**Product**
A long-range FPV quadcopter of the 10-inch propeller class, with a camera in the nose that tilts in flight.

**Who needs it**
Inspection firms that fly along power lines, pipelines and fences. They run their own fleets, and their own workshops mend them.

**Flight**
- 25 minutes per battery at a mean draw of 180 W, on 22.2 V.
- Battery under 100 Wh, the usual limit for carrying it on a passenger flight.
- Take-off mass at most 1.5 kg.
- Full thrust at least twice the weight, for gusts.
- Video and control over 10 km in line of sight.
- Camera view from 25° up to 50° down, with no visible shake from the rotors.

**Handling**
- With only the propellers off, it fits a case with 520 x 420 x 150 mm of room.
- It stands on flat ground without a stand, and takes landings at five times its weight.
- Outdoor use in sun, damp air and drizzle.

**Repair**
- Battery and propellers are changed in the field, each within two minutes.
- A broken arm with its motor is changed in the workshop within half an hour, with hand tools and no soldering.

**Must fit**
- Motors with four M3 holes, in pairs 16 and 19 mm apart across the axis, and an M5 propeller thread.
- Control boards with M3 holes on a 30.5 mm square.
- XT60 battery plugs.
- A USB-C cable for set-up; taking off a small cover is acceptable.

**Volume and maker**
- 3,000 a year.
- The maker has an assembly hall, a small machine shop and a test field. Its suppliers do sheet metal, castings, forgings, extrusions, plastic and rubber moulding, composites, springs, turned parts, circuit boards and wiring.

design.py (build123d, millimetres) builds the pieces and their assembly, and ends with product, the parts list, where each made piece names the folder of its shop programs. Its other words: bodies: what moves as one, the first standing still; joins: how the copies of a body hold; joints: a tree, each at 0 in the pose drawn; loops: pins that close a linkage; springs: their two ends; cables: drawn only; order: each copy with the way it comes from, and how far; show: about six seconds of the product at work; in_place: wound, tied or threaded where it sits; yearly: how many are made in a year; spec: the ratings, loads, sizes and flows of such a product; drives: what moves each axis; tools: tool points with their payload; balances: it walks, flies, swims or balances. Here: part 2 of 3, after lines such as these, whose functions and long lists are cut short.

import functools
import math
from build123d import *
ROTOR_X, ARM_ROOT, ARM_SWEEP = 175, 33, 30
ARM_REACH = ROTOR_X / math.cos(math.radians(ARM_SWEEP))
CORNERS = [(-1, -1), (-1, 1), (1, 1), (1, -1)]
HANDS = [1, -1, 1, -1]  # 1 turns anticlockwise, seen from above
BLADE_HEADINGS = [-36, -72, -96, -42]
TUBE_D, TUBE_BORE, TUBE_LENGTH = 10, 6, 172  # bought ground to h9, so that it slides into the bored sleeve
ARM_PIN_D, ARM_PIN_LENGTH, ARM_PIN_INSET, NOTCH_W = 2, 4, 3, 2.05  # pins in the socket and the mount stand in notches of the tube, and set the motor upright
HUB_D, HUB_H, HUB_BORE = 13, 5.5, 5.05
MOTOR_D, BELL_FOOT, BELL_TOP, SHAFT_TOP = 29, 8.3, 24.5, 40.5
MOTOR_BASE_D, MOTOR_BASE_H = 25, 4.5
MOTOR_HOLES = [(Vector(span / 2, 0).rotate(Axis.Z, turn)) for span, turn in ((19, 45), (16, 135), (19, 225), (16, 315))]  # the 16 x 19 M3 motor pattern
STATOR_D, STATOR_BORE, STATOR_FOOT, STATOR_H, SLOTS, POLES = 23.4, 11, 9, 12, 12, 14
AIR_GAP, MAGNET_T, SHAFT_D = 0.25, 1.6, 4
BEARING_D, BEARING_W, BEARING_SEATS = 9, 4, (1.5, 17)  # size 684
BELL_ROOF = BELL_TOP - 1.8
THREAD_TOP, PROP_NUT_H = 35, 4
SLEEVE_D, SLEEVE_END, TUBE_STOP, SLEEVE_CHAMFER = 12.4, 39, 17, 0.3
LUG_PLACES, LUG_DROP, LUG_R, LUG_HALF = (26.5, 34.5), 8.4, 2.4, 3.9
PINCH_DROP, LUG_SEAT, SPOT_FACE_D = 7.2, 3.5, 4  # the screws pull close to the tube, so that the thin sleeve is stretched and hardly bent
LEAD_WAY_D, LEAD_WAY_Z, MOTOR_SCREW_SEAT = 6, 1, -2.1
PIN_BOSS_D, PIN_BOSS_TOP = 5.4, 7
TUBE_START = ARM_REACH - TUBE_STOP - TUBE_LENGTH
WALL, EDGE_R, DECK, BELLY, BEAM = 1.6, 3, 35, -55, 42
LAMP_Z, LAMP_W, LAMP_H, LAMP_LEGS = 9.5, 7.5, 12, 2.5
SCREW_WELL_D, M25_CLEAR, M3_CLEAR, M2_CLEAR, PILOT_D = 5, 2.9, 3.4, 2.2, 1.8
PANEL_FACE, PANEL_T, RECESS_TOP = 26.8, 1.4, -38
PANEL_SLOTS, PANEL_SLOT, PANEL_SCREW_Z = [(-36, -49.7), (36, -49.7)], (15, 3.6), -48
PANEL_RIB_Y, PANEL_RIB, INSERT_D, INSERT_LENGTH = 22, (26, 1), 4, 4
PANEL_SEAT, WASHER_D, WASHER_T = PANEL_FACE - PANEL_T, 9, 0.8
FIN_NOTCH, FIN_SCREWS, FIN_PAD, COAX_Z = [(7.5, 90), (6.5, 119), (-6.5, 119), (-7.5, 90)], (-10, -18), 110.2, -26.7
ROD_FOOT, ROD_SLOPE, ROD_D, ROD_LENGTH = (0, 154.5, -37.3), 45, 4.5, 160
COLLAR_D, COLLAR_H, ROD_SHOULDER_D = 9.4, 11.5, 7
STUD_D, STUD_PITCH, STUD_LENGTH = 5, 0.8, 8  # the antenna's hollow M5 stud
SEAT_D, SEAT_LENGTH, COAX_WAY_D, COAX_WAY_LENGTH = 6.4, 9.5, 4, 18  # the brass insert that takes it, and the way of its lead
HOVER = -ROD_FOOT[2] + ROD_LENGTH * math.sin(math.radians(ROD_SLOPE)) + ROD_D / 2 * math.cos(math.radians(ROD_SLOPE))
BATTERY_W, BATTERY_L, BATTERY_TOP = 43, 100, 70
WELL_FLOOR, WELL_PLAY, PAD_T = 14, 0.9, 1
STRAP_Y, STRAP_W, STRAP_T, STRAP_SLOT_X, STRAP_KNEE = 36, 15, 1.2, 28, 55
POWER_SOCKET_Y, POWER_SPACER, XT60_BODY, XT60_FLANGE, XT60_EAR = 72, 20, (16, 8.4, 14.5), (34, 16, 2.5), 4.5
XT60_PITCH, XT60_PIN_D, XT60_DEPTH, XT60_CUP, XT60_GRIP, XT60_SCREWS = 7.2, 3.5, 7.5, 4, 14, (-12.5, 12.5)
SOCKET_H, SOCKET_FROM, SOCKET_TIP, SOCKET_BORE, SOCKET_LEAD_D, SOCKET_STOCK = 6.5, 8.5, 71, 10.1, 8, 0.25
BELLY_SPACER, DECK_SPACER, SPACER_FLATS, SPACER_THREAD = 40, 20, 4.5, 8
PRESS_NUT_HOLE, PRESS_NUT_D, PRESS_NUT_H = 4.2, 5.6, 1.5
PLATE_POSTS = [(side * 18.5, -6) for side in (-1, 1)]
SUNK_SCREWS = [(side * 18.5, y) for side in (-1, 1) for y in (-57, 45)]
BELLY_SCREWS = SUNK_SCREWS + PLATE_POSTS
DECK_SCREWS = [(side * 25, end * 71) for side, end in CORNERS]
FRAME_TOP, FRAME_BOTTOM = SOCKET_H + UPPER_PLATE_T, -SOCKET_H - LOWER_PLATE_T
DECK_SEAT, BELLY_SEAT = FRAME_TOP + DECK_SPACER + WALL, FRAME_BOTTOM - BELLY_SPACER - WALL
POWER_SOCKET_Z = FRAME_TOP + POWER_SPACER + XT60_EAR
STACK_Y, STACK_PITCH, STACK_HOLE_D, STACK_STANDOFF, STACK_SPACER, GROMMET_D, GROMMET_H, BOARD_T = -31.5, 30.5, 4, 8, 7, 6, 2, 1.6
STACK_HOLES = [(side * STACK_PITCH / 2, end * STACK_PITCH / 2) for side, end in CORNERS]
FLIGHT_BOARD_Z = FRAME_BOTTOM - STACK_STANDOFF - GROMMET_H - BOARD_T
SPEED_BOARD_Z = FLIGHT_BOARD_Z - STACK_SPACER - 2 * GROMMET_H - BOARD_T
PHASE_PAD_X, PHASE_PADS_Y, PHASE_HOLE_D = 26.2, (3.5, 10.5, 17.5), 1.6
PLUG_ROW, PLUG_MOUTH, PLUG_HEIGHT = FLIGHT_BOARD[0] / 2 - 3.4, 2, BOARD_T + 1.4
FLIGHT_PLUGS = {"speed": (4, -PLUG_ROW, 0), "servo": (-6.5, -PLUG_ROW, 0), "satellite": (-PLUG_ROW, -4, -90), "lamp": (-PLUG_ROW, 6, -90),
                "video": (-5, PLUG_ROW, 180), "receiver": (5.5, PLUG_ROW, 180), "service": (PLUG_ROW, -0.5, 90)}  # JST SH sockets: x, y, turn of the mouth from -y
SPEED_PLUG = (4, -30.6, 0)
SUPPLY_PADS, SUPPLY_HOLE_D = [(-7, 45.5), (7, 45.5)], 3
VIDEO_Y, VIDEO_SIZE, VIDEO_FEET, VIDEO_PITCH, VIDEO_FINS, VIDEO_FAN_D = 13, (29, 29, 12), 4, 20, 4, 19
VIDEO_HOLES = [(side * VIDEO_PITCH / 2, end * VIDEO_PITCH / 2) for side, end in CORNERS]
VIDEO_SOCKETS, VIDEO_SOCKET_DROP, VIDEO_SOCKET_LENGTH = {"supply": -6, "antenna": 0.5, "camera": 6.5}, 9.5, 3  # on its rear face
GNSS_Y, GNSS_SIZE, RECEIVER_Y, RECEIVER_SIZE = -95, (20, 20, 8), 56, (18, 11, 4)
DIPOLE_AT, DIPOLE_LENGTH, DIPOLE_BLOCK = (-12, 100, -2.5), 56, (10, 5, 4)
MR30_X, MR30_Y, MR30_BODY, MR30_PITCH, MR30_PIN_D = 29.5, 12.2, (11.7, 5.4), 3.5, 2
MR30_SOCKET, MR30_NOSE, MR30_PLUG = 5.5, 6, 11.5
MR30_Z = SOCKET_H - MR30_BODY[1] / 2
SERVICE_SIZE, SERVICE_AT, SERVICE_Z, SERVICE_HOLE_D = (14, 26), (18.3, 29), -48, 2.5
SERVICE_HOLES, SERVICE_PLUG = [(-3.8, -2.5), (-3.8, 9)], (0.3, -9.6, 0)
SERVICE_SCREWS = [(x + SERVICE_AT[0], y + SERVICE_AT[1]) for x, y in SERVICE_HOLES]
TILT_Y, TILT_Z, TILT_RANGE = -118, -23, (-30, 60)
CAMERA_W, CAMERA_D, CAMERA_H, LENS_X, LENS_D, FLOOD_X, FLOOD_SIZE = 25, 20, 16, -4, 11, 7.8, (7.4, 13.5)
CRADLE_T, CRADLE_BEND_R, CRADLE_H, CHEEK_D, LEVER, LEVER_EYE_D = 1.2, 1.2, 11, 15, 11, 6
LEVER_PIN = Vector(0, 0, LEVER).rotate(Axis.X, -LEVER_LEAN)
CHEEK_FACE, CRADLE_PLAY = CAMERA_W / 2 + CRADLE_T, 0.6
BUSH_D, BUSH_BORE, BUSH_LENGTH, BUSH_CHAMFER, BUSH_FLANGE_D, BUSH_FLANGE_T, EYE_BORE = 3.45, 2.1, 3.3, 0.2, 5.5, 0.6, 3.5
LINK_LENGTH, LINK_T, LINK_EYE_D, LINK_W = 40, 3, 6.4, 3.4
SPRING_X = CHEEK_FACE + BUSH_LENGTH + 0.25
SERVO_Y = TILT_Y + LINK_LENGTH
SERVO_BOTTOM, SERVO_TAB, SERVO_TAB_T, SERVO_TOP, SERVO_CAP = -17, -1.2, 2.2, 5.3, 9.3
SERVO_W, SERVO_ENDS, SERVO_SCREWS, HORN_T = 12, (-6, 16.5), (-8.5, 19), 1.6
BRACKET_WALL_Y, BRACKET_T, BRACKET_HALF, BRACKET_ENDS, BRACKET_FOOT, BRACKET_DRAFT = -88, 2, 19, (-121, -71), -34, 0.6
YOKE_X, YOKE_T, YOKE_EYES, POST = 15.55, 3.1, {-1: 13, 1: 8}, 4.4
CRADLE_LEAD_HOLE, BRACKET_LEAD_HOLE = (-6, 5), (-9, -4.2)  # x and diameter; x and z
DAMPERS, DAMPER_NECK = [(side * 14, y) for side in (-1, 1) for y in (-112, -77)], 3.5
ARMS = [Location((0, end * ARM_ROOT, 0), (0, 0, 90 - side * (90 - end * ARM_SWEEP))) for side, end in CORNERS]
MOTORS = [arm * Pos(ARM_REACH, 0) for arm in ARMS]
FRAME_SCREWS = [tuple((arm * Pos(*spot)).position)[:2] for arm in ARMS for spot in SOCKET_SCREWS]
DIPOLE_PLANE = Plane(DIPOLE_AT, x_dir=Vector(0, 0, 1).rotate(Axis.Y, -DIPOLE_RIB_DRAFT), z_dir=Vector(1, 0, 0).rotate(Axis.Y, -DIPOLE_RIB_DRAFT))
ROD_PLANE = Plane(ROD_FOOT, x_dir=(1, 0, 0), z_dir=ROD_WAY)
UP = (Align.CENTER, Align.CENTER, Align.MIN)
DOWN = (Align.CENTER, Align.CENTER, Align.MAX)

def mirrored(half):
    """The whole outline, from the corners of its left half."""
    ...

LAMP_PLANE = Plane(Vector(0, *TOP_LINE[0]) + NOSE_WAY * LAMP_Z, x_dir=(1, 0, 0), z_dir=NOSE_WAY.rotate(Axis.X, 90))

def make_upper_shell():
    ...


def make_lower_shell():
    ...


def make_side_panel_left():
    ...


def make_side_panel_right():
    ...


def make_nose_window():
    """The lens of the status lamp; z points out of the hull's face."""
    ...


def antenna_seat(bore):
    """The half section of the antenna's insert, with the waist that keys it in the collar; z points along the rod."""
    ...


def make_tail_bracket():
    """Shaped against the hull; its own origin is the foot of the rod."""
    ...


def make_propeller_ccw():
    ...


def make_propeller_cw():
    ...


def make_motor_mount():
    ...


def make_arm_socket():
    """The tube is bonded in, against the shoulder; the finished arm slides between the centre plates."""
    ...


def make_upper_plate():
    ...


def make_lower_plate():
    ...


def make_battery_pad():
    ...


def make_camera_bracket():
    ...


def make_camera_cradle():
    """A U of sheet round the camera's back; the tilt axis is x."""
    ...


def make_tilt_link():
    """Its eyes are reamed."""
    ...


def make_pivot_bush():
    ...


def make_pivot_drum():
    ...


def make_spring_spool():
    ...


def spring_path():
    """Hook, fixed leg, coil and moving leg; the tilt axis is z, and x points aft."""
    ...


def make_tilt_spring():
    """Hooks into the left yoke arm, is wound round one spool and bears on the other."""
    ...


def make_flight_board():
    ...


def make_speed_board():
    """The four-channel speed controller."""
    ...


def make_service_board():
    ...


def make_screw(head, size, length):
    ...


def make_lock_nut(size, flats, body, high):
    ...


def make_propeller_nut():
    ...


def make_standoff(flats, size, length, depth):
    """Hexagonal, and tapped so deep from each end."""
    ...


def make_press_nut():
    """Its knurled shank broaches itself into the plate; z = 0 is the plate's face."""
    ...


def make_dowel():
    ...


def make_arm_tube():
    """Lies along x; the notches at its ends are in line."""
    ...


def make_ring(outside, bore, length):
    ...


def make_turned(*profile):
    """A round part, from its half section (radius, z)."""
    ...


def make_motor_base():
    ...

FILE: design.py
def make_motor_stator():
    with BuildPart() as stator:
        with BuildSketch(Plane.XY.offset(STATOR_FOOT)):
            Circle(STATOR_D / 2)
            Circle(STATOR_D / 2 - 0.8, mode=Mode.SUBTRACT)
            with PolarLocations(STATOR_D / 2, SLOTS, 180 / SLOTS):
                Rectangle(3, 1.2, mode=Mode.SUBTRACT)
            with PolarLocations(STATOR_D / 2 - 3, SLOTS):
                Rectangle(5, 1.6)
            Circle(STATOR_BORE / 2 + 1.2)
            Circle(STATOR_BORE / 2, mode=Mode.SUBTRACT)
        extrude(amount=STATOR_H)
    return stator.part


def make_motor_winding():
    """Twelve coils and the ring of their connections."""
    with BuildPart() as winding:
        with PolarLocations(STATOR_D / 2 - 2.9, SLOTS):
            with Locations((0, 0, STATOR_FOOT + STATOR_H / 2)):
                Box(3.4, 3.4, STATOR_H + 2.2)
                Box(3.4, 1.6, STATOR_H, mode=Mode.SUBTRACT)
        with BuildSketch(Plane.XY.offset(STATOR_FOOT - 1.1)):
            Circle(STATOR_D / 2 - 2.2)
            Circle(STATOR_D / 2 - 3.6, mode=Mode.SUBTRACT)
        extrude(amount=-1)
    return winding.part


def make_motor_magnets():
    """Fourteen magnets in their steel ring."""
    inner = STATOR_D / 2 + AIR_GAP
    with BuildPart() as magnets:
        with BuildSketch(Plane.XY.offset(STATOR_FOOT)):
            Circle(MOTOR_D / 2 - 0.4)
            Circle(inner + MAGNET_T, mode=Mode.SUBTRACT)
            with PolarLocations(inner + MAGNET_T / 2, POLES):
                Rectangle(MAGNET_T, 4.4)
        extrude(amount=STATOR_H)
    return magnets.part


def make_motor_bell():
    """The seat that drives the propeller is serrated."""
    rim, skin = MOTOR_D / 2, MOTOR_D / 2 - 0.4
    with BuildPart() as bell:
        with BuildSketch(Plane.XZ):
            Polygon((2.5, BELL_ROOF), (rim - 2, BELL_ROOF), (rim - 2, STATOR_FOOT + STATOR_H), (skin, STATOR_FOOT + STATOR_H),
                    (skin, BELL_FOOT), (rim, BELL_FOOT), (rim, BELL_TOP - 1.6), (rim - 2, BELL_TOP), (2.5, BELL_TOP), align=None)
        revolve(axis=Axis.Z)
        with BuildSketch(Plane.XY.offset(BELL_ROOF)):  # cooling windows between the spokes
            with PolarLocations(rim - 5, 6):
                SlotOverall(6.5, 4, rotation=90)
        extrude(amount=BELL_TOP - BELL_ROOF, mode=Mode.SUBTRACT)
    return bell.part


def make_motor_shaft():
    """Ends in the M5 propeller thread and a thin pin; the nut draws propeller and bell against its collar."""
    clip, bearing = BEARING_SEATS[0] - 0.6, BEARING_SEATS[1] + BEARING_W
    return make_turned((0, 0), (SHAFT_D / 2, 0), (SHAFT_D / 2, clip), (2.8, clip), (2.8, BEARING_SEATS[0]), (SHAFT_D / 2, BEARING_SEATS[0]), (SHAFT_D / 2, bearing), (2.8, bearing),
                       (4, bearing + 0.8), (4, BELL_ROOF), (2.5, BELL_ROOF), (2.5, THREAD_TOP), (1.2, THREAD_TOP), (1.2, SHAFT_TOP - 0.4), (0.8, SHAFT_TOP), (0, SHAFT_TOP))


def make_battery():
    with BuildPart() as pack:
        Box(BATTERY_W, BATTERY_L, BATTERY_TOP - WELL_FLOOR - PAD_T, align=UP)
        fillet(pack.edges(), 1.5)
        with Locations((0, BATTERY_L / 2, DECK - WELL_FLOOR + 9)):  # balance socket
            Box(20, 8, 5.5, mode=Mode.SUBTRACT)
    return pack.part


def make_strap():
    """Over the battery, through the deck and under the well; drawn without its buckle and overlap."""
    well = BATTERY_W / 2 + WELL_PLAY + WALL
    slot = STRAP_SLOT_X - STRAP_T / 2
    with BuildPart() as strap:
        with BuildSketch(Plane.XZ) as inner:
            Polygon(*mirrored([(well + 0.3, WELL_FLOOR - WALL), (slot, DECK - 5), (slot, DECK + 3), (BATTERY_W / 2, STRAP_KNEE), (BATTERY_W / 2, BATTERY_TOP)]), align=None)
            for level, radius in ((WELL_FLOOR - WALL, 0.6), (DECK - 5, 10), (DECK + 3, 10), (STRAP_KNEE, 30), (BATTERY_TOP, 1.5)):
                fillet([corner for corner in inner.vertices() if abs(corner.Y - level) < 0.01 and abs(corner.X) > BATTERY_W / 2 - 0.01], radius)
            room = inner.face()
            offset(amount=STRAP_T)
            add(room, mode=Mode.SUBTRACT)
        extrude(amount=STRAP_W / 2, both=True)
    return strap.part


def xt60_mouth():
    """The plug's outline; one end is bevelled, so that it fits one way only."""
    with BuildSketch() as mouth:
        Rectangle(XT60_BODY[0] - 2.4, XT60_BODY[1] - 2)
        chamfer(mouth.vertices().group_by(Axis.X)[-1], 1.5)
    return mouth.sketch


def make_power_socket():
    """XT60E1-M, with a nut in each ear; z = 0 is the face of its flange."""
    with BuildPart() as socket:
        with BuildSketch():
            SlotOverall(*XT60_FLANGE[:2])
        extrude(amount=-XT60_FLANGE[2])
        with Locations(*[(x, 0) for x in XT60_SCREWS]):
            Cylinder(3, XT60_EAR, align=DOWN)
            Hole(1.5)
        with BuildSketch():
            RectangleRounded(*XT60_BODY[:2], 1)
        extrude(amount=-XT60_BODY[2])
        with BuildSketch():
            offset(xt60_mouth(), 0.05, kind=Kind.INTERSECTION)
            with GridLocations(XT60_PITCH, 0, 2, 1):
                Circle(XT60_PIN_D / 2 + 0.015, mode=Mode.SUBTRACT)
        extrude(amount=-XT60_DEPTH, mode=Mode.SUBTRACT)
        with GridLocations(XT60_PITCH, 0, 2, 1):
            with Locations((0, 0, -XT60_BODY[2])):
                Cylinder(2.2, XT60_CUP, align=DOWN)
    return socket.part


def make_battery_plug():
    with BuildPart() as plug:
        with BuildSketch():
            add(xt60_mouth())
            with GridLocations(XT60_PITCH, 0, 2, 1):
                Circle(XT60_PIN_D / 2, mode=Mode.SUBTRACT)
        extrude(amount=-XT60_DEPTH)
        with BuildSketch():
            RectangleRounded(XT60_BODY[0] - 0.5, XT60_BODY[1], 1.5)
        extrude(amount=XT60_GRIP)
    return plug.part


def mr30_nose():
    """One end is bevelled, so that the plug fits one way only."""
    with BuildSketch() as nose:
        Rectangle(MR30_BODY[0] - 1.4, MR30_BODY[1] - 1.4)
        chamfer(nose.vertices().group_by(Axis.X)[-1], 1)
        with GridLocations(MR30_PITCH, 0, 3, 1):
            Circle(MR30_PIN_D / 2, mode=Mode.SUBTRACT)
    return nose.sketch


def make_motor_socket():
    """MR30-F, on the speed controller's leads; z = 0 is the face that the plug meets."""
    with BuildPart() as socket:
        with BuildSketch():
            RectangleRounded(*MR30_BODY, 0.8)
        extrude(amount=-MR30_SOCKET)
        extrude(mr30_nose(), amount=MR30_NOSE)
    return socket.part


def make_motor_plug():
    """MR30-M, on the motor's leads."""
    with BuildPart() as plug:
        with BuildSketch():
            RectangleRounded(*MR30_BODY, 0.8)
        extrude(amount=MR30_PLUG)
        extrude(mr30_nose(), amount=MR30_NOSE, mode=Mode.SUBTRACT)
    return plug.part


def make_video_unit():
    """Hangs by four tapped feet; its fins point down, its fan lies in a well amid them, and its three sockets face aft."""
    with BuildPart() as unit:
        with BuildSketch(Plane.XY.offset(-VIDEO_FEET)):
            RectangleRounded(*VIDEO_SIZE[:2], 2)
        extrude(amount=-VIDEO_SIZE[2])
        with Locations((0, 0, -VIDEO_FEET - VIDEO_SIZE[2])):
            with GridLocations(3, 0, 8, 1):
                Box(1.8, VIDEO_SIZE[1], VIDEO_FINS, align=UP, mode=Mode.SUBTRACT)
            Cylinder(VIDEO_FAN_D / 2, VIDEO_FINS, align=UP, mode=Mode.SUBTRACT)
            Cylinder(VIDEO_FAN_D / 4, VIDEO_FINS, align=UP)
            with PolarLocations(VIDEO_FAN_D / 3, 11):
                Box(VIDEO_FAN_D / 4, 0.8, VIDEO_FINS, rotation=(0, 0, 25), align=UP)
        with Locations(*VIDEO_HOLES):
            Cylinder(2.2, VIDEO_FEET, align=DOWN)
            Cylinder(1, VIDEO_FEET + 2.5, align=DOWN, mode=Mode.SUBTRACT)
        with BuildSketch(Plane.XZ.offset(-VIDEO_SIZE[1] / 2)):
            with Locations((VIDEO_SOCKETS["supply"], -VIDEO_SOCKET_DROP)):
                Rectangle(6, 3)
            with Locations(*[(VIDEO_SOCKETS[name], -VIDEO_SOCKET_DROP) for name in ("antenna", "camera")]):
                Circle(1.7)
        extrude(amount=-VIDEO_SOCKET_LENGTH)
    return unit.part


def make_module(size, chip):
    """A shielded radio module, with its patch antenna or radio chip on top."""
    with BuildPart() as module:
        with BuildSketch():
            RectangleRounded(*size[:2], 1)
        extrude(amount=size[2] / 2)
        Box(chip, chip, size[2], align=UP)
    return module.part


def make_dipole():
    with BuildPart() as dipole:
        Box(*DIPOLE_BLOCK, align=UP)
        with Locations((0, 0, 2.4)):
            Cylinder(1.2, DIPOLE_LENGTH, rotation=(0, 90, 0))
    return dipole.part


def make_camera():
    """The tilt axis is x, through its two M2 side holes."""
    face = Plane.XZ.offset(CAMERA_D / 2)
    with BuildPart() as camera:
        Box(CAMERA_W, CAMERA_D, CAMERA_H)
        fillet(camera.edges().filter_by(Axis.Z).group_by(Axis.Y)[-1], CRADLE_BEND_R + 0.3)
        chamfer(camera.edges().filter_by(Axis.Z).group_by(Axis.Y)[0].sort_by(Axis.X)[0], 2)
        with BuildSketch(face):
            with Locations((LENS_X, 0)):
                Circle(LENS_D / 2 + 0.6)
        extrude(amount=0.8, taper=25)
        with BuildSketch(face.offset(0.8)):
            with Locations((LENS_X, 0)):
                Circle(LENS_D / 2 - 1)
            with Locations((FLOOD_X, 0)):
                Rectangle(*FLOOD_SIZE)
        extrude(amount=-1.8, mode=Mode.SUBTRACT)
        with Locations(*[Plane((side * CAMERA_W / 2, 0, 0), z_dir=(side, 0, 0)) for side in (1, -1)]):
            Hole(1, 4.5)
    return camera.part


def make_camera_lens():
    with BuildPart() as lens:
        with BuildSketch(Plane.XZ):
            with BuildLine():
                Polyline((0, 1.7), (0, 0), (LENS_D / 2 - 1, 0), (LENS_D / 2 - 1, 0.5))
                RadiusArc((LENS_D / 2 - 1, 0.5), (0, 1.7), -9.1)
            make_face()
        revolve(axis=Axis.Z)
    return lens.part


def make_camera_lamp():
    with BuildPart() as lamp:
        Box(*FLOOD_SIZE, 1.3, align=UP)
    return lamp.part


def make_servo():
    """Its output is x; the case reaches up along z."""
    middle, length = sum(SERVO_ENDS) / 2, SERVO_ENDS[1] - SERVO_ENDS[0]
    with BuildPart() as servo:
        with BuildSketch(Plane.YZ.offset(SERVO_BOTTOM)):
            with Locations((0, middle)):
                RectangleRounded(SERVO_W, length, 1)
        extrude(amount=SERVO_TOP - SERVO_BOTTOM)
        with BuildSketch(Plane.YZ.offset(SERVO_TAB)):
            with Locations((0, middle)):
                RectangleRounded(SERVO_W, length + 9.2, 1)
            with Locations(*[(0, z) for z in SERVO_SCREWS]):
                Circle(1.15, mode=Mode.SUBTRACT)
        extrude(amount=SERVO_TAB_T)
        with BuildSketch(Plane.YZ.offset(SERVO_TOP)):
            Circle(SERVO_W / 2 - 0.2)
            with Locations((0, 6)):
                Circle(2.8)
        extrude(amount=SERVO_CAP - SERVO_TOP)
        with Locations(Plane.YZ.offset(SERVO_CAP)):
            Hole(2.45, 5)
    return servo.part


def make_servo_horn():
    """The output shaft with its horn and centre screw."""
    with BuildPart() as horn:
        with BuildSketch(Plane.YZ.offset(SERVO_CAP - 4.9)):
            Circle(2.4)
        extrude(amount=5.3)
        with BuildSketch(Plane.YZ.offset(SERVO_CAP + 0.4)):
            Circle(3.5)
        extrude(amount=CHEEK_FACE - SERVO_CAP - 0.4)
        with BuildSketch(Plane.YZ.offset(CHEEK_FACE)):
            with BuildLine(mode=Mode.PRIVATE) as arm:
                Line((0, 0), (LEVER_PIN.Y, LEVER_PIN.Z))
            SlotArc(arm.wire(), 5)
            with Locations((LEVER_PIN.Y, LEVER_PIN.Z)):
                Circle(M2_CLEAR / 2, mode=Mode.SUBTRACT)
        extrude(amount=-HORN_T)
        with BuildSketch(Plane.YZ.offset(CHEEK_FACE)):
            Circle(2)
        extrude(amount=1.4, taper=20)
    return horn.part


def make_damper():
    """A hollow silicone ball between the bracket's roof and the upper plate; z = 0 is the roof's middle."""
    neck, roof = DAMPER_NECK / 2, BRACKET_T / 2 - 0.1
    return make_turned((0.8, -roof - 1.1), (2.4, -roof - 1.1), (2.9, -roof), (neck, -roof), (neck, roof), (2.7, roof), (3.6, roof + 2), (3.6, SOCKET_H - 2), (2.7, SOCKET_H), (neck, SOCKET_H),
                       (neck, FRAME_TOP), (2.9, FRAME_TOP), (2.4, FRAME_TOP + 1.1), (0.8, FRAME_TOP + 1.1), (0.8, SOCKET_H - 1), (2.4, SOCKET_H - 2.4), (2.4, roof + 2.4), (0.8, roof + 1))


def make_stack_grommet():
    neck, rim = STACK_HOLE_D / 2, GROMMET_D / 2
    return make_turned((1.5, -GROMMET_H), (rim, -GROMMET_H), (rim, 0), (neck, 0), (neck, BOARD_T), (rim, BOARD_T), (rim, BOARD_T + GROMMET_H), (1.5, BOARD_T + GROMMET_H))


def make_tube_grommet():
    """Guards the motor's leads where they leave the arm; its rib is squeezed in the socket's mouth."""
    neck = SOCKET_LEAD_D / 2
    return make_turned((2.9, -1), (TUBE_D / 2 - 0.2, -1), (TUBE_D / 2 - 0.2, 0), (neck, 0), (neck - 0.1, 2), (neck + 0.15, 2.2), (neck - 0.4, 4), (2.9, 4))


def make_lead_bush():
    """Guards the camera's lead in the cradle; z = 0 lies on the camera's back."""
    neck, outside = CRADLE_LEAD_HOLE[1] / 2, CRADLE_PLAY + CRADLE_T
    return make_turned((0.9, 0), (neck + 0.7, 0), (neck + 0.7, CRADLE_PLAY), (neck, CRADLE_PLAY), (neck, outside), (neck + 0.7, outside), (neck + 0.7, outside + 0.8), (0.9, outside + 1.2))


def make_rod_antenna():
    """A limp whip: 1.3 N at the floor lay it flat, with 75 N mm at its stud, so the aircraft stands level on its belly."""
    return make_turned((0, -STUD_LENGTH), (STUD_D / 2, -STUD_LENGTH), (STUD_D / 2, 0), (ROD_SHOULDER_D / 2, 0), (ROD_SHOULDER_D / 2, 0.6), (ROD_D / 2, 1.2),
                       (ROD_D / 2, ROD_LENGTH - 0.4), (ROD_D / 2 - 0.4, ROD_LENGTH), (0, ROD_LENGTH))


def make_status_lamp():
    with BuildPart() as lamp:
        add(make_turned((0, 0), (1.9, 0), (1.9, 1), (1.5, 1), (1.5, 3.7), (1.1, 4.7), (0, 5.15)))
        with GridLocations(LAMP_LEGS, 0, 2, 1):
            Box(0.5, 0.5, 4, align=DOWN)
    return lamp.part


def at(x=0.0, y=0.0, z=0.0, way=(0, 0, 1)):
    """A place in the flying aircraft, with a part's z along way."""
    return Location(Plane((x, y, z + HOVER), x_dir=(0, 1, 0) if way[0] else (1, 0, 0), z_dir=way))


LIFT = at()
SIDEWAYS, DOWNWARD = Rot(0, 90, 0), (0, 0, -1)
MOTOR_PLUGS = [at(side * MR30_X, end * MR30_Y, MR30_Z, (0, end, 0)) for side, end in CORNERS]
STACK = [(x, y + STACK_Y) for x, y in STACK_HOLES]
PINS = [(1, TILT_Y, TILT_Z), (-1, TILT_Y, TILT_Z), (1, TILT_Y + LEVER_PIN.Y, TILT_Z + LEVER_PIN.Z), (1, SERVO_Y + LEVER_PIN.Y, TILT_Z + LEVER_PIN.Z)]  # two pivots, then the link's pins
ARM_PINS = [(TUBE_START + ARM_PIN_INSET, SOCKET_H), (TUBE_START + TUBE_LENGTH - ARM_PIN_INSET, PIN_BOSS_TOP)]  # in the socket, and in the mount
PIN_HEAD = CHEEK_FACE + BUSH_LENGTH + BUSH_FLANGE_T
PROPS = [LIFT * Pos(motor.position) * Pos(0, 0, BELL_TOP) * Rot(0, 0, heading) for motor, heading in zip(MOTORS, BLADE_HEADINGS)]

if __name__ == "__main__":
    mount, socket, prop_ccw, prop_cw = make_motor_mount(), make_arm_socket(), make_propeller_ccw(), make_propeller_cw()
    base, stator, winding, magnets, bell, shaft = make_motor_base(), make_motor_stator(), make_motor_winding(), make_motor_magnets(), make_motor_bell(), make_motor_shaft()
    outer_ring, inner_ring = make_ring(BEARING_D, 5.7, BEARING_W), make_ring(5.6, SHAFT_D, BEARING_W)
    tube, tube_grommet, strap, damper, spool = make_arm_tube(), make_tube_grommet(), make_strap(), make_damper(), make_spring_spool()
    belly_spacer, deck_spacer = (make_standoff(SPACER_FLATS, 2.5, length, SPACER_THREAD) for length in (BELLY_SPACER, DECK_SPACER))
    plate_spacer, dowel, motor_socket, motor_plug, stack_grommet = make_ring(5, 2.7, 2 * SOCKET_H), make_dowel(), make_motor_socket(), make_motor_plug(), make_stack_grommet()
    standoff, stack_spacer, power_spacer = make_standoff(5.5, 3, STACK_STANDOFF, STACK_STANDOFF), make_ring(5.5, 3.2, STACK_SPACER), make_ring(6, 3.2, POWER_SPACER)
    insert, washer = make_turned((1.5, -INSERT_LENGTH), (INSERT_D / 2, -INSERT_LENGTH), (INSERT_D / 2, 0), (1.5, 0)), make_ring(WASHER_D, 3.2, WASHER_T)
    m2x8, m25x6, m3x6, power_screw = make_screw("cap", 2, 8), make_screw("cap", 2.5, 6), make_screw("button", 3, 6), make_screw("button", 3, 25)
    frame_screw, spacer_screw, stack_screw = make_screw("button", 2.5, 22), make_screw("sunk", 2.5, 8), make_screw("sunk", 3, 35)
    short_tapping, tapping, long_tapping = (make_screw("pan", 2.2, length) for length in (6.5, 8, 9.5))
    link_nut, frame_nut, stack_nut, prop_nut = make_lock_nut(2, 4, 1.6, 2.2), make_press_nut(), make_lock_nut(3, 5.5, 2.4, 4), make_propeller_nut()
    assembly = Compound(children=[
        at(z=-SOCKET_H) * make_lower_plate(),  # Lower plate-1
        at(z=FRAME_TOP) * make_upper_plate(),  # Upper plate-1
        *[LIFT * arm * socket for arm in ARMS],  # Arm socket
        *[at(x, y, -SOCKET_H) * plate_spacer for x, y in PLATE_POSTS],  # Plate spacer
        *[at(x, y, FRAME_TOP) * frame_screw for x, y in FRAME_SCREWS + PLATE_POSTS],  # Frame screw, thread lock
        *[at(x, y, FRAME_BOTTOM, DOWNWARD) * frame_nut for x, y in FRAME_SCREWS],  # Frame nut
        *[at(x, y, FRAME_BOTTOM, DOWNWARD) * belly_spacer for x, y in BELLY_SCREWS],  # Belly spacer
        *[at(x, y, -SOCKET_H - 0.05) * spacer_screw for x, y in SUNK_SCREWS],  # Belly spacer screw, thread lock
        *[at(x, y, FRAME_TOP) * deck_spacer for x, y in DECK_SCREWS],  # Deck spacer
        *[at(x, y, SOCKET_H, DOWNWARD) * m25x6 for x, y in DECK_SCREWS],  # Deck spacer screw, thread lock
        *[LIFT * arm * Pos(TUBE_START, 0) * tube for arm in ARMS],  # Arm tube
        *[LIFT * arm * Pos(along, 0, top - ARM_PIN_LENGTH) * dowel for arm in ARMS for along, top in ARM_PINS],  # Arm pin
        *[LIFT * arm * Pos(SOCKET_FROM, 0) * SIDEWAYS * tube_grommet for arm in ARMS],  # Tube grommet
        *[place * motor_socket for place in MOTOR_PLUGS],  # Motor socket
        *[place * motor_plug for place in MOTOR_PLUGS],  # Motor plug
        *[LIFT * motor * mount for motor in MOTORS],  # Motor mount
        *[LIFT * motor * Pos(-place, LUG_SEAT, -PINCH_DROP) * Rot(-90, 0, 0) * m2x8 for motor in MOTORS for place in LUG_PLACES],  # Pinch screw, thread lock
        *[LIFT * motor * Pos(hole.X, hole.Y, MOTOR_SCREW_SEAT) * Rot(180, 0, 0) * m3x6 for motor in MOTORS for hole in MOTOR_HOLES],  # Motor screw, thread lock
        *[LIFT * motor * base for motor in MOTORS],  # Motor base
        *[LIFT * motor * stator for motor in MOTORS],  # Motor stator
        *[LIFT * motor * winding for motor in MOTORS],  # Motor winding
        *[LIFT * motor * Pos(0, 0, z) * outer_ring for motor in MOTORS for z in BEARING_SEATS],  # Motor bearing outer ring
        *[LIFT * motor * Pos(0, 0, z) * inner_ring for motor in MOTORS for z in BEARING_SEATS],  # Motor bearing inner ring
        *[LIFT * motor * magnets for motor in MOTORS],  # Motor rotor magnets
        *[LIFT * motor * bell for motor in MOTORS],  # Motor bell
        *[LIFT * motor * shaft for motor in MOTORS],  # Motor shaft
        *[place * prop_ccw for place in PROPS[0::2]],  # Propeller CCW
        *[place * prop_cw for place in PROPS[1::2]],  # Propeller CW
        *[place * Pos(0, 0, HUB_H) * prop_nut for place in PROPS],  # Propeller nut
        *[at(x, y, -SOCKET_H - 0.05) * stack_screw for x, y in STACK],  # Stack screw, thread lock
        *[at(x, y, FRAME_BOTTOM, DOWNWARD) * standoff for x, y in STACK],  # Stack standoff
        *[at(x, y, FLIGHT_BOARD_Z - GROMMET_H, DOWNWARD) * stack_spacer for x, y in STACK],  # Stack spacer
        *[at(x, y, z) * stack_grommet for z in (FLIGHT_BOARD_Z, SPEED_BOARD_Z) for x, y in STACK],  # Stack grommet
        *[at(x, y, SPEED_BOARD_Z - GROMMET_H, DOWNWARD) * stack_nut for x, y in STACK],  # Stack nut
        at(0, STACK_Y, FLIGHT_BOARD_Z) * make_flight_board(),  # Flight controller-1
        at(0, STACK_Y, SPEED_BOARD_Z) * make_speed_board(),  # Speed controller-1
        at(0, VIDEO_Y, FRAME_BOTTOM) * make_video_unit(),  # Video transmitter-1
        *[at(x, y + VIDEO_Y, -SOCKET_H) * m2x8 for x, y in VIDEO_HOLES],  # Video screw, thread lock
        at(0, GNSS_Y, FRAME_TOP) * make_module(GNSS_SIZE, 18),  # Satellite receiver-1
        at(0, RECEIVER_Y, FRAME_BOTTOM, DOWNWARD) * make_module(RECEIVER_SIZE, 8),  # Control receiver-1
        LIFT * Location(DIPOLE_PLANE) * make_dipole(),  # Receiver antenna-1
        at(0, POWER_SOCKET_Y, POWER_SOCKET_Z) * make_power_socket(),  # Power socket-1
        *[at(x, POWER_SOCKET_Y, FRAME_TOP) * power_spacer for x in XT60_SCREWS],  # Power socket spacer
        *[at(x, POWER_SOCKET_Y, SOCKET_H, DOWNWARD) * power_screw for x in XT60_SCREWS],  # Power socket screw, thread lock
        LIFT * make_camera_bracket(),  # Camera bracket-1
        *[at(x, y) * damper for x, y in DAMPERS],  # Camera damper
        at(0, SERVO_Y, TILT_Z) * make_servo(),  # Tilt servo-1
        at(0, SERVO_Y, TILT_Z) * make_servo_horn(),  # Servo horn-1
        *[at(SERVO_TAB + SERVO_TAB_T, SERVO_Y, TILT_Z + z, (1, 0, 0)) * tapping for z in SERVO_SCREWS],  # Servo screw
        at(CHEEK_FACE + (BUSH_LENGTH - LINK_T) / 2, PINS[2][1] + LINK_LENGTH / 2, PINS[2][2], (1, 0, 0)) * make_tilt_link(),  # Tilt link-1
        at(0, TILT_Y, TILT_Z) * make_camera_cradle(),  # Camera cradle-1
        at(0, TILT_Y, TILT_Z) * make_camera(),  # Camera-1
        at(LENS_X, TILT_Y - CAMERA_D / 2 + 1, TILT_Z, (0, -1, 0)) * make_camera_lens(),  # Camera lens-1
        at(FLOOD_X, TILT_Y - CAMERA_D / 2 + 1, TILT_Z, (0, -1, 0)) * make_camera_lamp(),  # Camera lamp-1
        at(CRADLE_LEAD_HOLE[0], TILT_Y + CAMERA_D / 2, TILT_Z, (0, 1, 0)) * make_lead_bush(),  # Camera lead grommet-1
        at(-CHEEK_FACE, TILT_Y, TILT_Z, (-1, 0, 0)) * make_pivot_drum(),  # Pivot drum-1
        *[at(CHEEK_FACE, y, z, (1, 0, 0)) * spool for _, y, z in PINS[::2]],  # Spring spool
        at(SPRING_X, TILT_Y, TILT_Z, (1, 0, 0)) * make_tilt_spring(),  # Tilt spring-1
        at(CHEEK_FACE, *PINS[3][1:], (1, 0, 0)) * make_pivot_bush(),  # Pivot bush-1
        *[at(side * PIN_HEAD, y, z, (side, 0, 0)) * m2x8 for side, y, z in PINS[:2]],  # Pivot screw, thread lock
        *[at(side * PIN_HEAD, y, z, (side, 0, 0)) * m2x8 for side, y, z in PINS[2:]],  # Link screw
        *[at(CHEEK_FACE - eye, y, z, (-1, 0, 0)) * link_nut for eye, (_, y, z) in zip((CRADLE_T, HORN_T), PINS[2:])],  # Link nut
        LIFT * make_upper_shell(),  # Upper shell-1
        *[at(x, y, DECK_SEAT) * m25x6 for x, y in DECK_SCREWS],  # Deck screw, nylon patch
        LIFT * Location(LAMP_PLANE) * make_nose_window(),  # Nose window-1
        LIFT * Location(LAMP_PLANE) * Pos(0, 0, -WALL - 6.1) * make_status_lamp(),  # Status lamp-1
        LIFT * make_lower_shell(),  # Lower shell-1
        *[at(x, y, BELLY_SEAT, DOWNWARD) * m25x6 for x, y in BELLY_SCREWS],  # Belly screw, nylon patch

        at(*SERVICE_AT, SERVICE_Z) * make_service_board(),  # Service board-1
        *[at(x, y, SERVICE_Z + BOARD_T) * short_tapping for x, y in SERVICE_SCREWS],  # Service board screw
        at(PANEL_SEAT) * make_side_panel_left(),  # Side panel left-1
        at(-PANEL_SEAT) * make_side_panel_right(),  # Side panel right-1
        *[at(side * PANEL_SEAT, 0, PANEL_SCREW_Z, (side, 0, 0)) * insert for side in (1, -1)],  # Panel insert
        *[at(side * PANEL_FACE, 0, PANEL_SCREW_Z, (side, 0, 0)) * washer for side in (1, -1)],  # Panel washer
        *[at(side * (PANEL_FACE + WASHER_T), 0, PANEL_SCREW_Z, (side, 0, 0)) * m3x6 for side in (1, -1)],  # Panel screw, nylon patch
        at(*ROD_FOOT) * make_tail_bracket(),  # Tail bracket-1
        *[at(0, FIN_PAD, z, (0, -1, 0)) * long_tapping for z in FIN_SCREWS],  # Tail screw
        LIFT * Location(ROD_PLANE) * make_turned(*antenna_seat(STUD_D)),  # Antenna insert-1
        LIFT * Location(ROD_PLANE) * make_rod_antenna(),  # Rod antenna-1
        at(z=WELL_FLOOR) * make_battery_pad(),  # Battery pad-1
        at(z=WELL_FLOOR + PAD_T) * make_battery(),  # Battery-1
        at(0, POWER_SOCKET_Y, POWER_SOCKET_Z) * make_battery_plug(),  # Battery plug-1
        *[at(y=end * STRAP_Y) * strap for end in (-1, 1)],  # Battery strap
    ])


def copies(name, *numbers):
    """Names of copies: the first n for one number, or from the first number to the second."""
    first, last = (1, *numbers)[-2:]
    return [f"{name}-{n}" for n in range(first, last + 1)]


def flying(*point):
    return [round(v, 2) for v in Vector(*point) + Vector(0, 0, HOVER)]


def put(names, way=(0, 0, 1), travel=30):
    return {"put": [names] if isinstance(names, str) else names, "from": [round(v, 5) for v in way], "travel": travel}


def cable(size, colour, points, start, end, tilting=0):
    """A lead through points, leaving along start and arriving along end; so many of its first points tilt with the camera."""
    points = [Vector(point) for point in points]
    ways = [Vector(start), *((b - a).normalized() + (c - b).normalized() for a, b, c in zip(points, points[1:], points[2:])), Vector(end)]
    return {"d": size, "finish": f"{colour} rubber", "through": [["camera" if n < tilting else "frame", flying(point), [round(v, 3) for v in way.normalized()]] for n, (point, way) in enumerate(zip(points, ways))]}


STRANDS, LEAD_BOW = [(0, 1.1), (0.95, -0.55), (-0.95, -0.55)], 5.8  # the three leads in a tube, and the least radius of their bends
LEAD_LAYS = [(1.9, 104, 0.2), (1.4, 114, 2.4), (-2.8, 72, 2.8)]  # between the plates: climb in the first bend; angle and drop of the second


def outward(n):
    return (MOTORS[n].position - ARMS[n].position).normalized()


def bow(start, radius, axis, angle, steps, climb=0):
    """Points on an arc from start, which rises by climb; radius points from the arc's centre to start."""
    shares = [n / steps for n in range(steps + 1)]
    return [Vector(start) - Vector(radius) + Vector(radius).rotate(axis, angle * share) + Vector(0, 0, climb * share**2) for share in shares]


def motor_lead(n, phase):
    """From the winding of motor n, inside the arm, and in an S between the plates to its plug; laid out at the rear left."""
    side, end = CORNERS[n]
    (aside, layer), (climb, angle, drop) = STRANDS[phase], LEAD_LAYS[phase]
    stations = ((ARM_REACH - 9, 1.7), (ARM_REACH - TUBE_STOP, 0.5), (ARM_REACH - 50, 0), (40, 0), (SOCKET_FROM + 4, 0), (SOCKET_FROM - 1, 0))
    arm = [(ARMS[2] * Pos(along, aside, layer + rise)).position for along, rise in stations]
    turn = bow(arm.pop(), Vector(0, LEAD_BOW + 1.1 + aside).rotate(Axis.Z, ARM_SWEEP), Axis.Z, 162, 4, climb)
    plug = bow((MR30_X + (phase - 1) * MR30_PITCH, MR30_Y + MR30_PLUG, MR30_Z), (LEAD_BOW + phase, 0), Axis.Z, angle, 2, -drop)[::-1]
    return cable(1.8, "black", [(side * x, end * y, z) for x, y, z in arm + turn + plug], -outward(n), (0, -end, 0))


def phase_lead(n, phase):
    """From the socket of motor n down to its pad on the speed controller."""
    side, end = CORNERS[n]
    x, pad = MR30_X + (phase - 1) * MR30_PITCH, STACK_Y + end * PHASE_PADS_Y[::-end][phase]
    turn = bow((x, end * (MR30_Y - MR30_SOCKET), MR30_Z), (0, 0, LEAD_BOW), Axis.X, *((-135, 3) if end < 0 else (90, 2)))
    fall = [(x + 0.5 - phase / 2, -23, -13), (28.5 + phase, pad + 6, -21)] if end < 0 else [(x + 1 - phase / 2, 0, -13), (27 + phase, pad + 6.5, -23.5)]
    return cable(1.8, "black", [(side * x, y, z) for x, y, z in (*turn, *fall, (PHASE_PAD_X, pad, SPEED_BOARD_Z + BOARD_T))], (0, -end, 0), DOWNWARD)


def plug_lead(name, size, colours, points, end):
    """The cores from one socket of the flight controller, side by side at the plug's pitch of 1 mm; one colour stands for a sheathed cable, None for an empty way."""
    x, y, turn = FLIGHT_PLUGS[name]
    way, across = Vector(0, -1, 0).rotate(Axis.Z, turn), Vector(1, 0, 0).rotate(Axis.Z, turn)
    path = [Vector(x, y + STACK_Y, FLIGHT_BOARD_Z + PLUG_HEIGHT) + way * PLUG_MOUTH, *map(Vector, points)]
    return [cable(size, colour, [point + across * (n - (len(colours) - 1) / 2) for point in path], way, end) for n, colour in enumerate(colours) if colour]


def arm_steps(n):
    """Builds arm n on the bench, where its leads are drawn through and get their plug; then it slides between the plates and is screwed from above."""
    number, across = n + 1, outward(n).rotate(Axis.Z, 90)
    root = {"group": f"arm root {number}", "steps": [
        {"put": [f"Arm socket-{number}"]}, put(f"Arm pin-{2 * n + 1}", travel=8), put(f"Arm tube-{number}", outward(n), 65), put(f"Tube grommet-{number}", -outward(n), 10)]}
    arm = {"group": f"arm {number}", "steps": [
        {"put": [f"Motor mount-{number}"]}, put(f"Arm pin-{2 * n + 2}", travel=8), put(motor_fixed(n) + motor_moving(n)), put(copies("Motor screw, thread lock", 4 * n + 1, 4 * n + 4), DOWNWARD, 12),
        root, put(f"@arm root {number}", -outward(n)), put(copies("Pinch screw, thread lock", 2 * n + 1, 2 * n + 2), across, 12)]}
    return [arm, put(f"@arm {number}", outward(n), 45), put(copies("Frame screw, thread lock", 4 * n + 1, 4 * n + 4))]


def motor_fixed(n):
    return [f"Motor {name}-{n + 1}" for name in ("base", "stator", "winding")] + copies("Motor bearing outer ring", 2 * n + 1, 2 * n + 2)


def motor_moving(n):
    return [f"Motor {name}-{n + 1}" for name in ("bell", "rotor magnets", "shaft")] + copies("Motor bearing inner ring", 2 * n + 1, 2 * n + 2)


def thread(size, pitch, start, end, male=False):
    return {"male": male, "d": size, "pitch": pitch, "from": list(start), "to": list(end)}


def made(folder, material, finish, **more):
    return {"folder": folder, "material": material, "finish": finish, **more}


def bought(name, material, finish, grams, **more):
    return {"bought": name, "material": material, "finish": finish, "grams": grams, **more}


GREY, BLACK, GRAPHITE = "#9fadb9 plastic", "#1d1e22 plastic", "#24282e paint"
MOTOR = "brushless outrunner motor 2312, 12 slots 14 poles, 450 KV, 22.2 V 250 W, sensorless, on two 684ZZ ball bearings"
SERVO = "metal gear micro servo 5 V, 250:1, 0.2 N m, with potentiometer and horn"
CAMERA = "4K FPV camera 25 x 16 x 20 with fill lamp, 5 V 1.5 W"
ROTORS = ["rotor front right", "rotor rear right", "rotor rear left", "rotor front left"]
PROPELLERS = ["Propeller CCW-1", "Propeller CW-1", "Propeller CCW-2", "Propeller CW-2"]
LEFT, RIGHT, AFT, AHEAD = (1, 0, 0), (-1, 0, 0), (0, 1, 0), (0, -1, 0)
VIDEO_PLUGS = {name: (x, VIDEO_Y + VIDEO_SIZE[1] / 2 + VIDEO_SOCKET_LENGTH, FRAME_BOTTOM - VIDEO_SOCKET_DROP) for name, x in VIDEO_SOCKETS.items()}
RECEIVER_REAR = RECEIVER_Y + RECEIVER_SIZE[1] / 2
SPRING_TIPS = [flying((Plane.YZ.offset(SPRING_X) * Pos(TILT_Y, TILT_Z) * Pos(spring_path() @ end)).position) for end in (0, 1)]

product = {
    "name": "Long-range FPV quadcopter drone",
    "yearly": 3000,
    "pieces": {
        "Upper shell": made("upper_shell", "ASA", GREY),
        "Lower shell": made("lower_shell", "ASA", GREY),
        "Side panel left": made("side_panel_left", "ASA", GREY),
        "Side panel right": made("side_panel_right", "ASA", GREY),
        "Nose window": made("nose_window", "PC", "#9db8dc plastic"),
        "Tail bracket": made("tail_bracket", "ASA", GREY),
        "Upper plate": made("upper_plate", "aluminium 6061-T6", "black anodised aluminium"),  # as stiff as the carbon sheet of open frames
        "Lower plate": made("lower_plate", "aluminium 6061-T6", "black anodised aluminium"),
        "Arm socket": made("arm_socket", "aluminium A380", GRAPHITE),
        "Motor mount": made("motor_mount", "aluminium A380", GRAPHITE),
        "Propeller CCW": made("propeller_ccw", "PA6-GF30", BLACK),
        "Propeller CW": made("propeller_cw", "PA6-GF30", BLACK),
        "Camera bracket": made("camera_bracket", "PA6-GF30", BLACK),
        "Camera cradle": made("camera_cradle", "aluminium 5052-H32", "black anodised aluminium"),
        "Tilt link": made("tilt_link", "acetal (POM)", BLACK),
        "Pivot bush": made("pivot_bush", "brass C360", "nickel"),
        "Pivot drum": made("pivot_drum", "brass C360", "black nickel"),
        "Spring spool": made("spring_spool", "brass C360", "black nickel"),
        "Tilt spring": made("tilt_spring", "stainless spring steel 301", "stainless steel", flexible=True),
        "Battery pad": made("battery_pad", "rubber EPDM", "black rubber"),
        "Flight controller": made("flight_controller", "FR4", "black"),
        "Speed controller": made("speed_controller", "FR4", "black"),
        "Service board": made("service_board", "FR4", "black"),
        "Arm tube": bought("roll-wrapped carbon fibre tube 10 x 6, 120 GPa along it, cut to 172 and notched at both ends", "carbon fibre", "#17181b plastic", 13.3),
        "Arm pin": {"bought": "ISO2338 2x4", "finish": "stainless steel"},
        **{name: bought(f"hexagon aluminium standoff M2.5 x {length}, 4.5 across flats", "aluminium", "aluminium", grams, threads=[thread(2.5, 0.45, (0, 0, end), (0, 0, abs(end - SPACER_THREAD))) for end in (0, length)])
           for name, length, grams in (("Belly spacer", BELLY_SPACER, 1.7), ("Deck spacer", DECK_SPACER, 0.7))},
        "Plate spacer": bought("aluminium spacer 5 x 2.7 x 13", "aluminium", "aluminium", 0.5),
        "Motor socket": bought("MR30-F three-pole socket 15 A, 30 A peak, on foam tape", "nylon", "#e0b020 plastic", 1.3),
        "Motor plug": bought("MR30-M three-pole plug 15 A, 30 A peak", "nylon", "#e0b020 plastic", 1.3),
        "Motor base": bought(MOTOR, "aluminium", GRAPHITE, 8, threads=[thread(3, 0.5, hole, hole + Vector(0, 0, MOTOR_BASE_H)) for hole in MOTOR_HOLES]),
        "Motor stator": bought(MOTOR, "electrical steel", "steel", 15),
        "Motor winding": bought(MOTOR, "copper", "copper", 12),
        "Motor bearing outer ring": bought(MOTOR, "bearing steel", "steel", 0.8),  # with its balls and shields
        "Motor bearing inner ring": bought(MOTOR, "bearing steel", "steel", 0.3),
        "Motor rotor magnets": bought(MOTOR, "neodymium and steel", "nickel", 14),
        "Motor bell": bought(MOTOR, "aluminium", GRAPHITE, 5),
        "Motor shaft": bought(MOTOR, "stainless steel", "blackened steel", 4.4, threads=[thread(5, 0.8, (0, 0, THREAD_TOP), (0, 0, BELL_TOP + 3), male=True)]),
        "Tilt servo": bought(SERVO, "plastic", BLACK, 12),
        "Servo horn": bought(SERVO, "aluminium", GRAPHITE, 1.2),
        "Camera": bought(CAMERA, "aluminium", GRAPHITE, 11, threads=[thread(2, 0.4, (side * CAMERA_W / 2, 0, 0), (side * (CAMERA_W / 2 - 4.5), 0, 0)) for side in (1, -1)]),
        "Camera lens": bought(CAMERA, "glass", "chrome", 0.3),
        "Camera lamp": bought(CAMERA, "plastic", "#dfe4f4 plastic", 0.2),
        "Camera damper": bought("silicone damping ball 7 x 5.5, 3.5 neck", "silicone", "black rubber", 0.2),
        "Video transmitter": bought("digital video transmitter with 4K recorder, finned case and fan, 7 to 26 V 6 W, 20 x 20 M2", "aluminium", "aluminium", 22, threads=[thread(2, 0.4, (x, y, 0), (x, y, -VIDEO_FEET - 2.5)) for x, y in VIDEO_HOLES]),
        "Rod antenna": bought("limp whip antenna 160 mm, 0.9 mm nickel-titanium core in a soft sleeve, M5 x 8 stud with nylon patch, coaxial lead and straight MMCX plug", "TPU", "#7d848e plastic", 7, threads=[thread(STUD_D, STUD_PITCH, (0, 0, -STUD_LENGTH), (0, 0, 0), male=True)]),
        "Antenna insert": bought("knurled brass insert for moulding in, M5 x 9.5", "brass", "nickel", 1.2, threads=[thread(STUD_D, STUD_PITCH, (0, 0, 0), (0, 0, -SEAT_LENGTH))]),
        "Satellite receiver": bought("GNSS receiver module with compass and patch antenna, 5 V 0.2 W, on foam tape", "ceramic", "#c9b48f plastic", 8),
        "Control receiver": bought("2.4 GHz radio control receiver module 5 V 0.5 W, on foam tape", "FR4", "#1f5a3a plastic", 1.5),
        "Receiver antenna": bought("2.4 GHz T dipole antenna with U.FL plug, on foam tape", "plastic", BLACK, 1.2),
        "Status lamp": {"bought": "LED 3", "finish": "blue"},
        # Six pouch cells of 9 x 42 x 90 lie flat on each other: 89 Wh, 375 Wh a litre, 60 A
        "Battery": bought("lithium-polymer battery pack 6S 22.2 V 4 Ah 15C, 100 x 43 x 55, with protection board, thermistor and balance socket", "lithium cells in a plastic sleeve", "#b4c0cb plastic", 460),
        "Battery plug": bought("XT60H plug 60 A, with its grip cap", "nylon", "#e0b020 plastic", 5),
        "Power socket": bought("XT60E1-M panel socket 60 A", "nylon", "#e0b020 plastic", 6, threads=[thread(3, 0.5, (x, 0, -XT60_EAR), (x, 0, 0)) for x in XT60_SCREWS]),
        "Power socket spacer": bought("aluminium spacer 6 x 3.2 x 20", "aluminium", "aluminium", 1.1),
        "Battery strap": bought("hook and loop battery strap 15 x 300", "webbing", "black fabric", 4, flexible=True),
        "Tube grommet": bought("tube end grommet 8 x 5.8", "rubber EPDM", "black rubber", 0.2),
        "Camera lead grommet": bought("split cable grommet 5 x 1.8", "rubber EPDM", "black rubber", 0.1),
        "Stack grommet": bought("silicone grommet M3, for a 4 mm hole", "silicone", "orange rubber", 0.1),
        "Stack standoff": bought("hexagon aluminium standoff M3 x 8, 5.5 across flats", "aluminium", "aluminium", 0.4, threads=[thread(3, 0.5, (0, 0, 0), (0, 0, STACK_STANDOFF))]),
        "Stack spacer": bought("nylon spacer 5.5 x 3.2 x 7", "nylon", "light grey plastic", 0.1),
        "Panel washer": bought("nylon washer DIN 9021 3.2 x 9 x 0.8", "nylon", BLACK, 0.1),
        "Panel insert": {"bought": "INSERT M3x4"},
        # Machine screws without a lock nut get liquid thread lock; those that hold a shell or panel have a nylon patch, since the liquid cracks ASA
        "Panel screw, nylon patch": {"bought": "ISO7380 M3x6", "finish": "stainless steel"},
        "Motor screw, thread lock": {"bought": "ISO7380 M3x6", "finish": "blackened steel"},
        "Power socket screw, thread lock": {"bought": "ISO7380 M3x25"},
        "Service board screw": {"bought": "TAPPING 2.2x6.5"},
        "Pinch screw, thread lock": {"bought": "ISO4762 M2x8", "finish": "blackened steel"},
        "Propeller nut": bought("low propeller lock nut M5 with nylon insert, 8 across flats, 4 high", "steel", "blackened steel", 0.9, threads=[thread(5, 0.8, (0, 0, 0), (0, 0, PROP_NUT_H))]),
        "Frame screw, thread lock": {"bought": "ISO7380 M2.5x22"},
        "Frame nut": bought("knurled broaching press nut M2.5, 4.2 hole", "stainless steel", "stainless steel", 0.3, threads=[thread(2.5, 0.45, (0, 0, -PRESS_NUT_H), (0, 0, PRESS_NUT_H))]),
        "Belly spacer screw, thread lock": {"bought": "ISO10642 M2.5x8"},
        "Stack screw, thread lock": {"bought": "ISO10642 M3x35"},
        "Stack nut": {"bought": "ISO10511 M3"},
        "Video screw, thread lock": {"bought": "ISO4762 M2x8"},
        "Pivot screw, thread lock": {"bought": "ISO4762 M2x8", "finish": "blackened steel"},
        "Link screw": {"bought": "ISO4762 M2x8", "finish": "blackened steel"},
        "Link nut": {"bought": "ISO10511 M2", "finish": "blackened steel"},
        **{name: {"bought": "ISO4762 M2.5x6", "finish": "blackened steel"} for name in ("Deck spacer screw, thread lock", "Deck screw, nylon patch", "Belly screw, nylon patch")},
        "Servo screw": {"bought": "TAPPING 2.2x8"},
        "Tail screw": {"bought": "TAPPING 2.2x9.5"},
    },
    "bodies": {
        "frame": ["Lower plate-1"],
        **{rotor: [*motor_moving(n), PROPELLERS[n], f"Propeller nut-{n + 1}"] for n, rotor in enumerate(ROTORS)},
        "camera": ["Camera-1", "Camera lens-1", "Camera lamp-1", "Camera cradle-1", "Camera lead grommet-1", "Pivot drum-1", *copies("Spring spool", 2), *copies("Pivot screw, thread lock", 2), "Link screw-1", "Link nut-1"],
        "horn": ["Servo horn-1", "Pivot bush-1", "Link screw-2", "Link nut-2"],
        "link": ["Tilt link-1"],
    },
    "joins": [
        *[join for n in range(1, 5) for join in (
            [f"Arm tube-{n}", f"Motor mount-{n}", "clamp"], [f"Arm tube-{n}", f"Arm socket-{n}", "glue"],  # epoxy, over 58 mm
            [f"Arm pin-{2 * n - 1}", f"Arm socket-{n}", "press"], [f"Arm pin-{2 * n}", f"Motor mount-{n}", "press"], [f"Tube grommet-{n}", f"Arm socket-{n}", "press"],
            [f"Motor plug-{n}", f"Motor socket-{n}", "press"])],  # its sprung contacts grip
        *[[nut, "Lower plate-1", "press"] for nut in copies("Frame nut", 16)],
        *[[insert, "Lower shell-1", "press"] for insert in copies("Panel insert", 2)],  # knurled and melted in
        *[[module, "Upper plate-1", "glue"] for module in ("Satellite receiver-1", *copies("Motor socket", 4))],  # by foam tape
        ["Control receiver-1", "Lower plate-1", "glue"], ["Receiver antenna-1", "Lower shell-1", "glue"],  # by foam tape
        *[[damper, plate, "snap"] for damper in copies("Camera damper", 4) for plate in ("Camera bracket-1", "Upper plate-1")],
        *[[strap, "Battery-1", "tie"] for strap in copies("Battery strap", 2)],  # closed by hook and loop
        ["Battery plug-1", "Power socket-1", "press"],  # its sprung contacts grip
        ["Battery pad-1", "Upper shell-1", "glue"],  # by its self-adhesive back
        ["Nose window-1", "Upper shell-1", "glue"], ["Status lamp-1", "Nose window-1", "glue"], ["Antenna insert-1", "Tail bracket-1", "overmould"], ["Camera lead grommet-1", "Camera cradle-1", "snap"],
    ],
    "joints": [
        *[{"name": rotor, "type": "hinge", "on": "frame", "moves": rotor, "at": flying(motor.position + Vector(0, 0, STATOR_FOOT)), "axis": [0, 0, hand]} for rotor, motor, hand in zip(ROTORS, MOTORS, HANDS)],
        {"name": "tilt servo", "type": "hinge", "on": "frame", "moves": "horn", "at": flying(SERVO_CAP, SERVO_Y, TILT_Z), "axis": LEFT, "range": TILT_RANGE},
        # The next two do not turn all round: the link holds them to the servo's range, and meets the bracket about 4 degrees beyond it
        {"name": "camera tilt", "type": "hinge", "on": "frame", "moves": "camera", "at": flying(0, TILT_Y, TILT_Z), "axis": LEFT},
        {"name": "link pin", "type": "hinge", "on": "horn", "moves": "link", "at": flying(YOKE_X, *PINS[3][1:]), "axis": LEFT},
    ],
    "loops": [{"between": ["link", "camera"], "at": flying(YOKE_X, *PINS[2][1:]), "axis": LEFT}],
    "springs": [{"copy": "Tilt spring-1", "from": ["frame", SPRING_TIPS[0]], "to": ["camera", SPRING_TIPS[1]]}],
    "drives": [
        *[{"joint": rotor, "by": [f"Motor stator-{n + 1}", f"Motor rotor magnets-{n + 1}"], "rated": 0.16, "peak": 0.25, "speed": 48000, "brake": False} for n, rotor in enumerate(ROTORS)],
        {"joint": "tilt servo", "by": ["Tilt servo-1", "Servo horn-1"], "rated": 0.07, "peak": 0.2, "speed": 500, "brake": False},
    ],
    "tools": [{"on": "Camera-1", "at": flying(LENS_X, TILT_Y - CAMERA_D / 2, TILT_Z), "payload_kg": 0}],  # the camera is its only load
    "balances": True,  # it flies
    # Supply rails
    #   Battery, 22.2 V (25.2 V full), 8 A in hover, 33 A at full throttle and 48 A while the rotors speed up: XT60, 12 AWG leads, speed controller. Pulling the plug is the hard stop
    #   Battery rail to the flight controller, 0.7 A: a 1.5 A fuse on the speed controller guards its thin lead
    #   10 V 0.3 A and 3.3 V 0.1 A, made on the speed controller: its gate drivers and its four controllers
    #   5 V 1.2 A and 3.3 V 0.3 A, made on the flight controller: servo, receivers, lamp; controller, gyro and barometer
    # Loads
    #   Each motor: a three-phase MOSFET bridge of the speed controller, 12 A peak, an MR30 plug and three 20 AWG leads inside the arm. Position from the back voltage, braking by the bridge
    #   Tilt servo: PWM, 5 V and ground from the flight controller
    #   Video transmitter: battery rail and a serial line from the flight controller; it feeds the camera and the rod antenna
    #   Service board: USB from the flight controller, for set-up; its 5 V feeds the logic alone
    #   Control receiver and satellite receiver with compass: serial lines, I2C and 5 V from the flight controller. The radio's arming switch stops the motors
    #   Battery current: a shunt in the return, read at 50 mV an ampere by the flight controller
    # The leads of the MR30 and XT60 sockets are soldered to the speed controller on the bench. The others end in keyed or coaxial plugs, which are not drawn
    # Each lead of the flight controller has a JST SH plug of its own width: lamp 2 ways, servo 3, video 4, control receiver 5, satellite receiver 6, service board 7, speed controller 8
    "cables": [
        *[lead(n, phase) for lead in (motor_lead, phase_lead) for n in range(4) for phase in range(3)],
        *[cable(4.2, colour, [(x, BATTERY_L / 2, 64), (x, POWER_SOCKET_Y - 6, 60), (x, POWER_SOCKET_Y, POWER_SOCKET_Z + XT60_GRIP)], AFT, DOWNWARD) for x, colour in ((-XT60_PITCH / 2, "red"), (XT60_PITCH / 2, "black"))],
        *[cable(4.2, colour, [(math.copysign(XT60_PITCH / 2, x), POWER_SOCKET_Y, POWER_SOCKET_Z - XT60_BODY[2] - XT60_CUP), (0.7 * x, POWER_SOCKET_Y, -10), (x, 69, -33), (x, 54, -47), (x, 29.5, -49), (x, 18, -43.5),
                              (x, y + STACK_Y, SPEED_BOARD_Z)], DOWNWARD, (0, 0, 1)) for (x, y), colour in zip(SUPPLY_PADS, ("red", "black"))],
        *plug_lead("speed", 0.8, ["red", "black", "yellow", "black", *["white"] * 4],
                   [(SPEED_PLUG[0], -62, -18), (SPEED_PLUG[0], -69, -24), (SPEED_PLUG[0], STACK_Y + SPEED_PLUG[1] - PLUG_MOUTH, SPEED_BOARD_Z + PLUG_HEIGHT)], AFT),
        *plug_lead("servo", 0.9, ["brown", "red", "orange"],  # its loop lets the camera unit be lowered clear of the frame
                   [(-6.5, -61, -19), (-6.5, -68, -27), (-7, -66.5, -36.5), (-8.5, -58.5, -41), (-10.5, -59.5, -47.5), (-12, -67, -45), (-13, -68.5, -34), (-13, -68, -25), (-13, SERVO_Y + SERVO_W / 2, -21)], AHEAD),
        *plug_lead("video", 0.8, ["red", "black", "white", "grey"], [(-4.5, -6, -13), (-4, 2, -10.5), (-4, 28, -10.5), (-5, 36, -13.5), VIDEO_PLUGS["supply"]], AHEAD),
        *plug_lead("receiver", 0.8, ["red", "black", "white", "yellow", None],
                   [(5, -5.5, -12), (4, -2, -5), (1.5, 12, -4.5), (-0.5, 30, -4.5), (-0.5, 50, -4.5), (1, 62, -2.8), (2.5, 65.5, -6.5), (3.5, RECEIVER_REAR, FRAME_BOTTOM - 1.5)], AHEAD),
        *plug_lead("satellite", 1.8, ["grey"],
                   [(-23.9, -37.4, -17.1), (-25.7, -42, -17.1), (-24.5, -60, -17), (-18, -67, -13), (-11, -67, -3), (-6.5, -68, 8.5), (-2, -75, 13), (0, GNSS_Y + GNSS_SIZE[1] / 2, FRAME_TOP + 2)], AHEAD),
        *plug_lead("lamp", 1.3, ["blue"],  # a twin lead, one core to each leg; its bow under the deck lets the deck be laid aside
                   [(-24, -27.5, -16.5), (-25, -33, -13.8), (-22.5, -51, -13.5), (-23, -59.5, -15.2), (-15, -64, -12.5), (3, -65, 0), (7, -64, 10), (11, -61, 20),
                    (14, -67, 28.5), (16, -86, 27), (14, -105, 16), (3, -118, 11.5), (Location(LAMP_PLANE) * Pos(0, 0, -WALL - 10.1)).position], LAMP_PLANE.z_dir),
        *plug_lead("service", 1.8, ["grey"],  # lies in an S, so that it can be plugged with the belly off
                   [(23.8, -30.1, -17.1), (25.5, -25.5, -17.5), (23.5, -12, -20), (23, 10, -15), (23.5, 26, -14.5), (24, 35, -18.5), (24, 35, -27), (23.5, 26, -31), (23, 12, -29),
                    (22, 4, -32.5), (20.5, 3.5, -40.5), (19, 10.5, -44.6), (SERVICE_AT[0] + SERVICE_PLUG[0], SERVICE_AT[1] + SERVICE_PLUG[1] - PLUG_MOUTH, SERVICE_Z + PLUG_HEIGHT)], AFT),
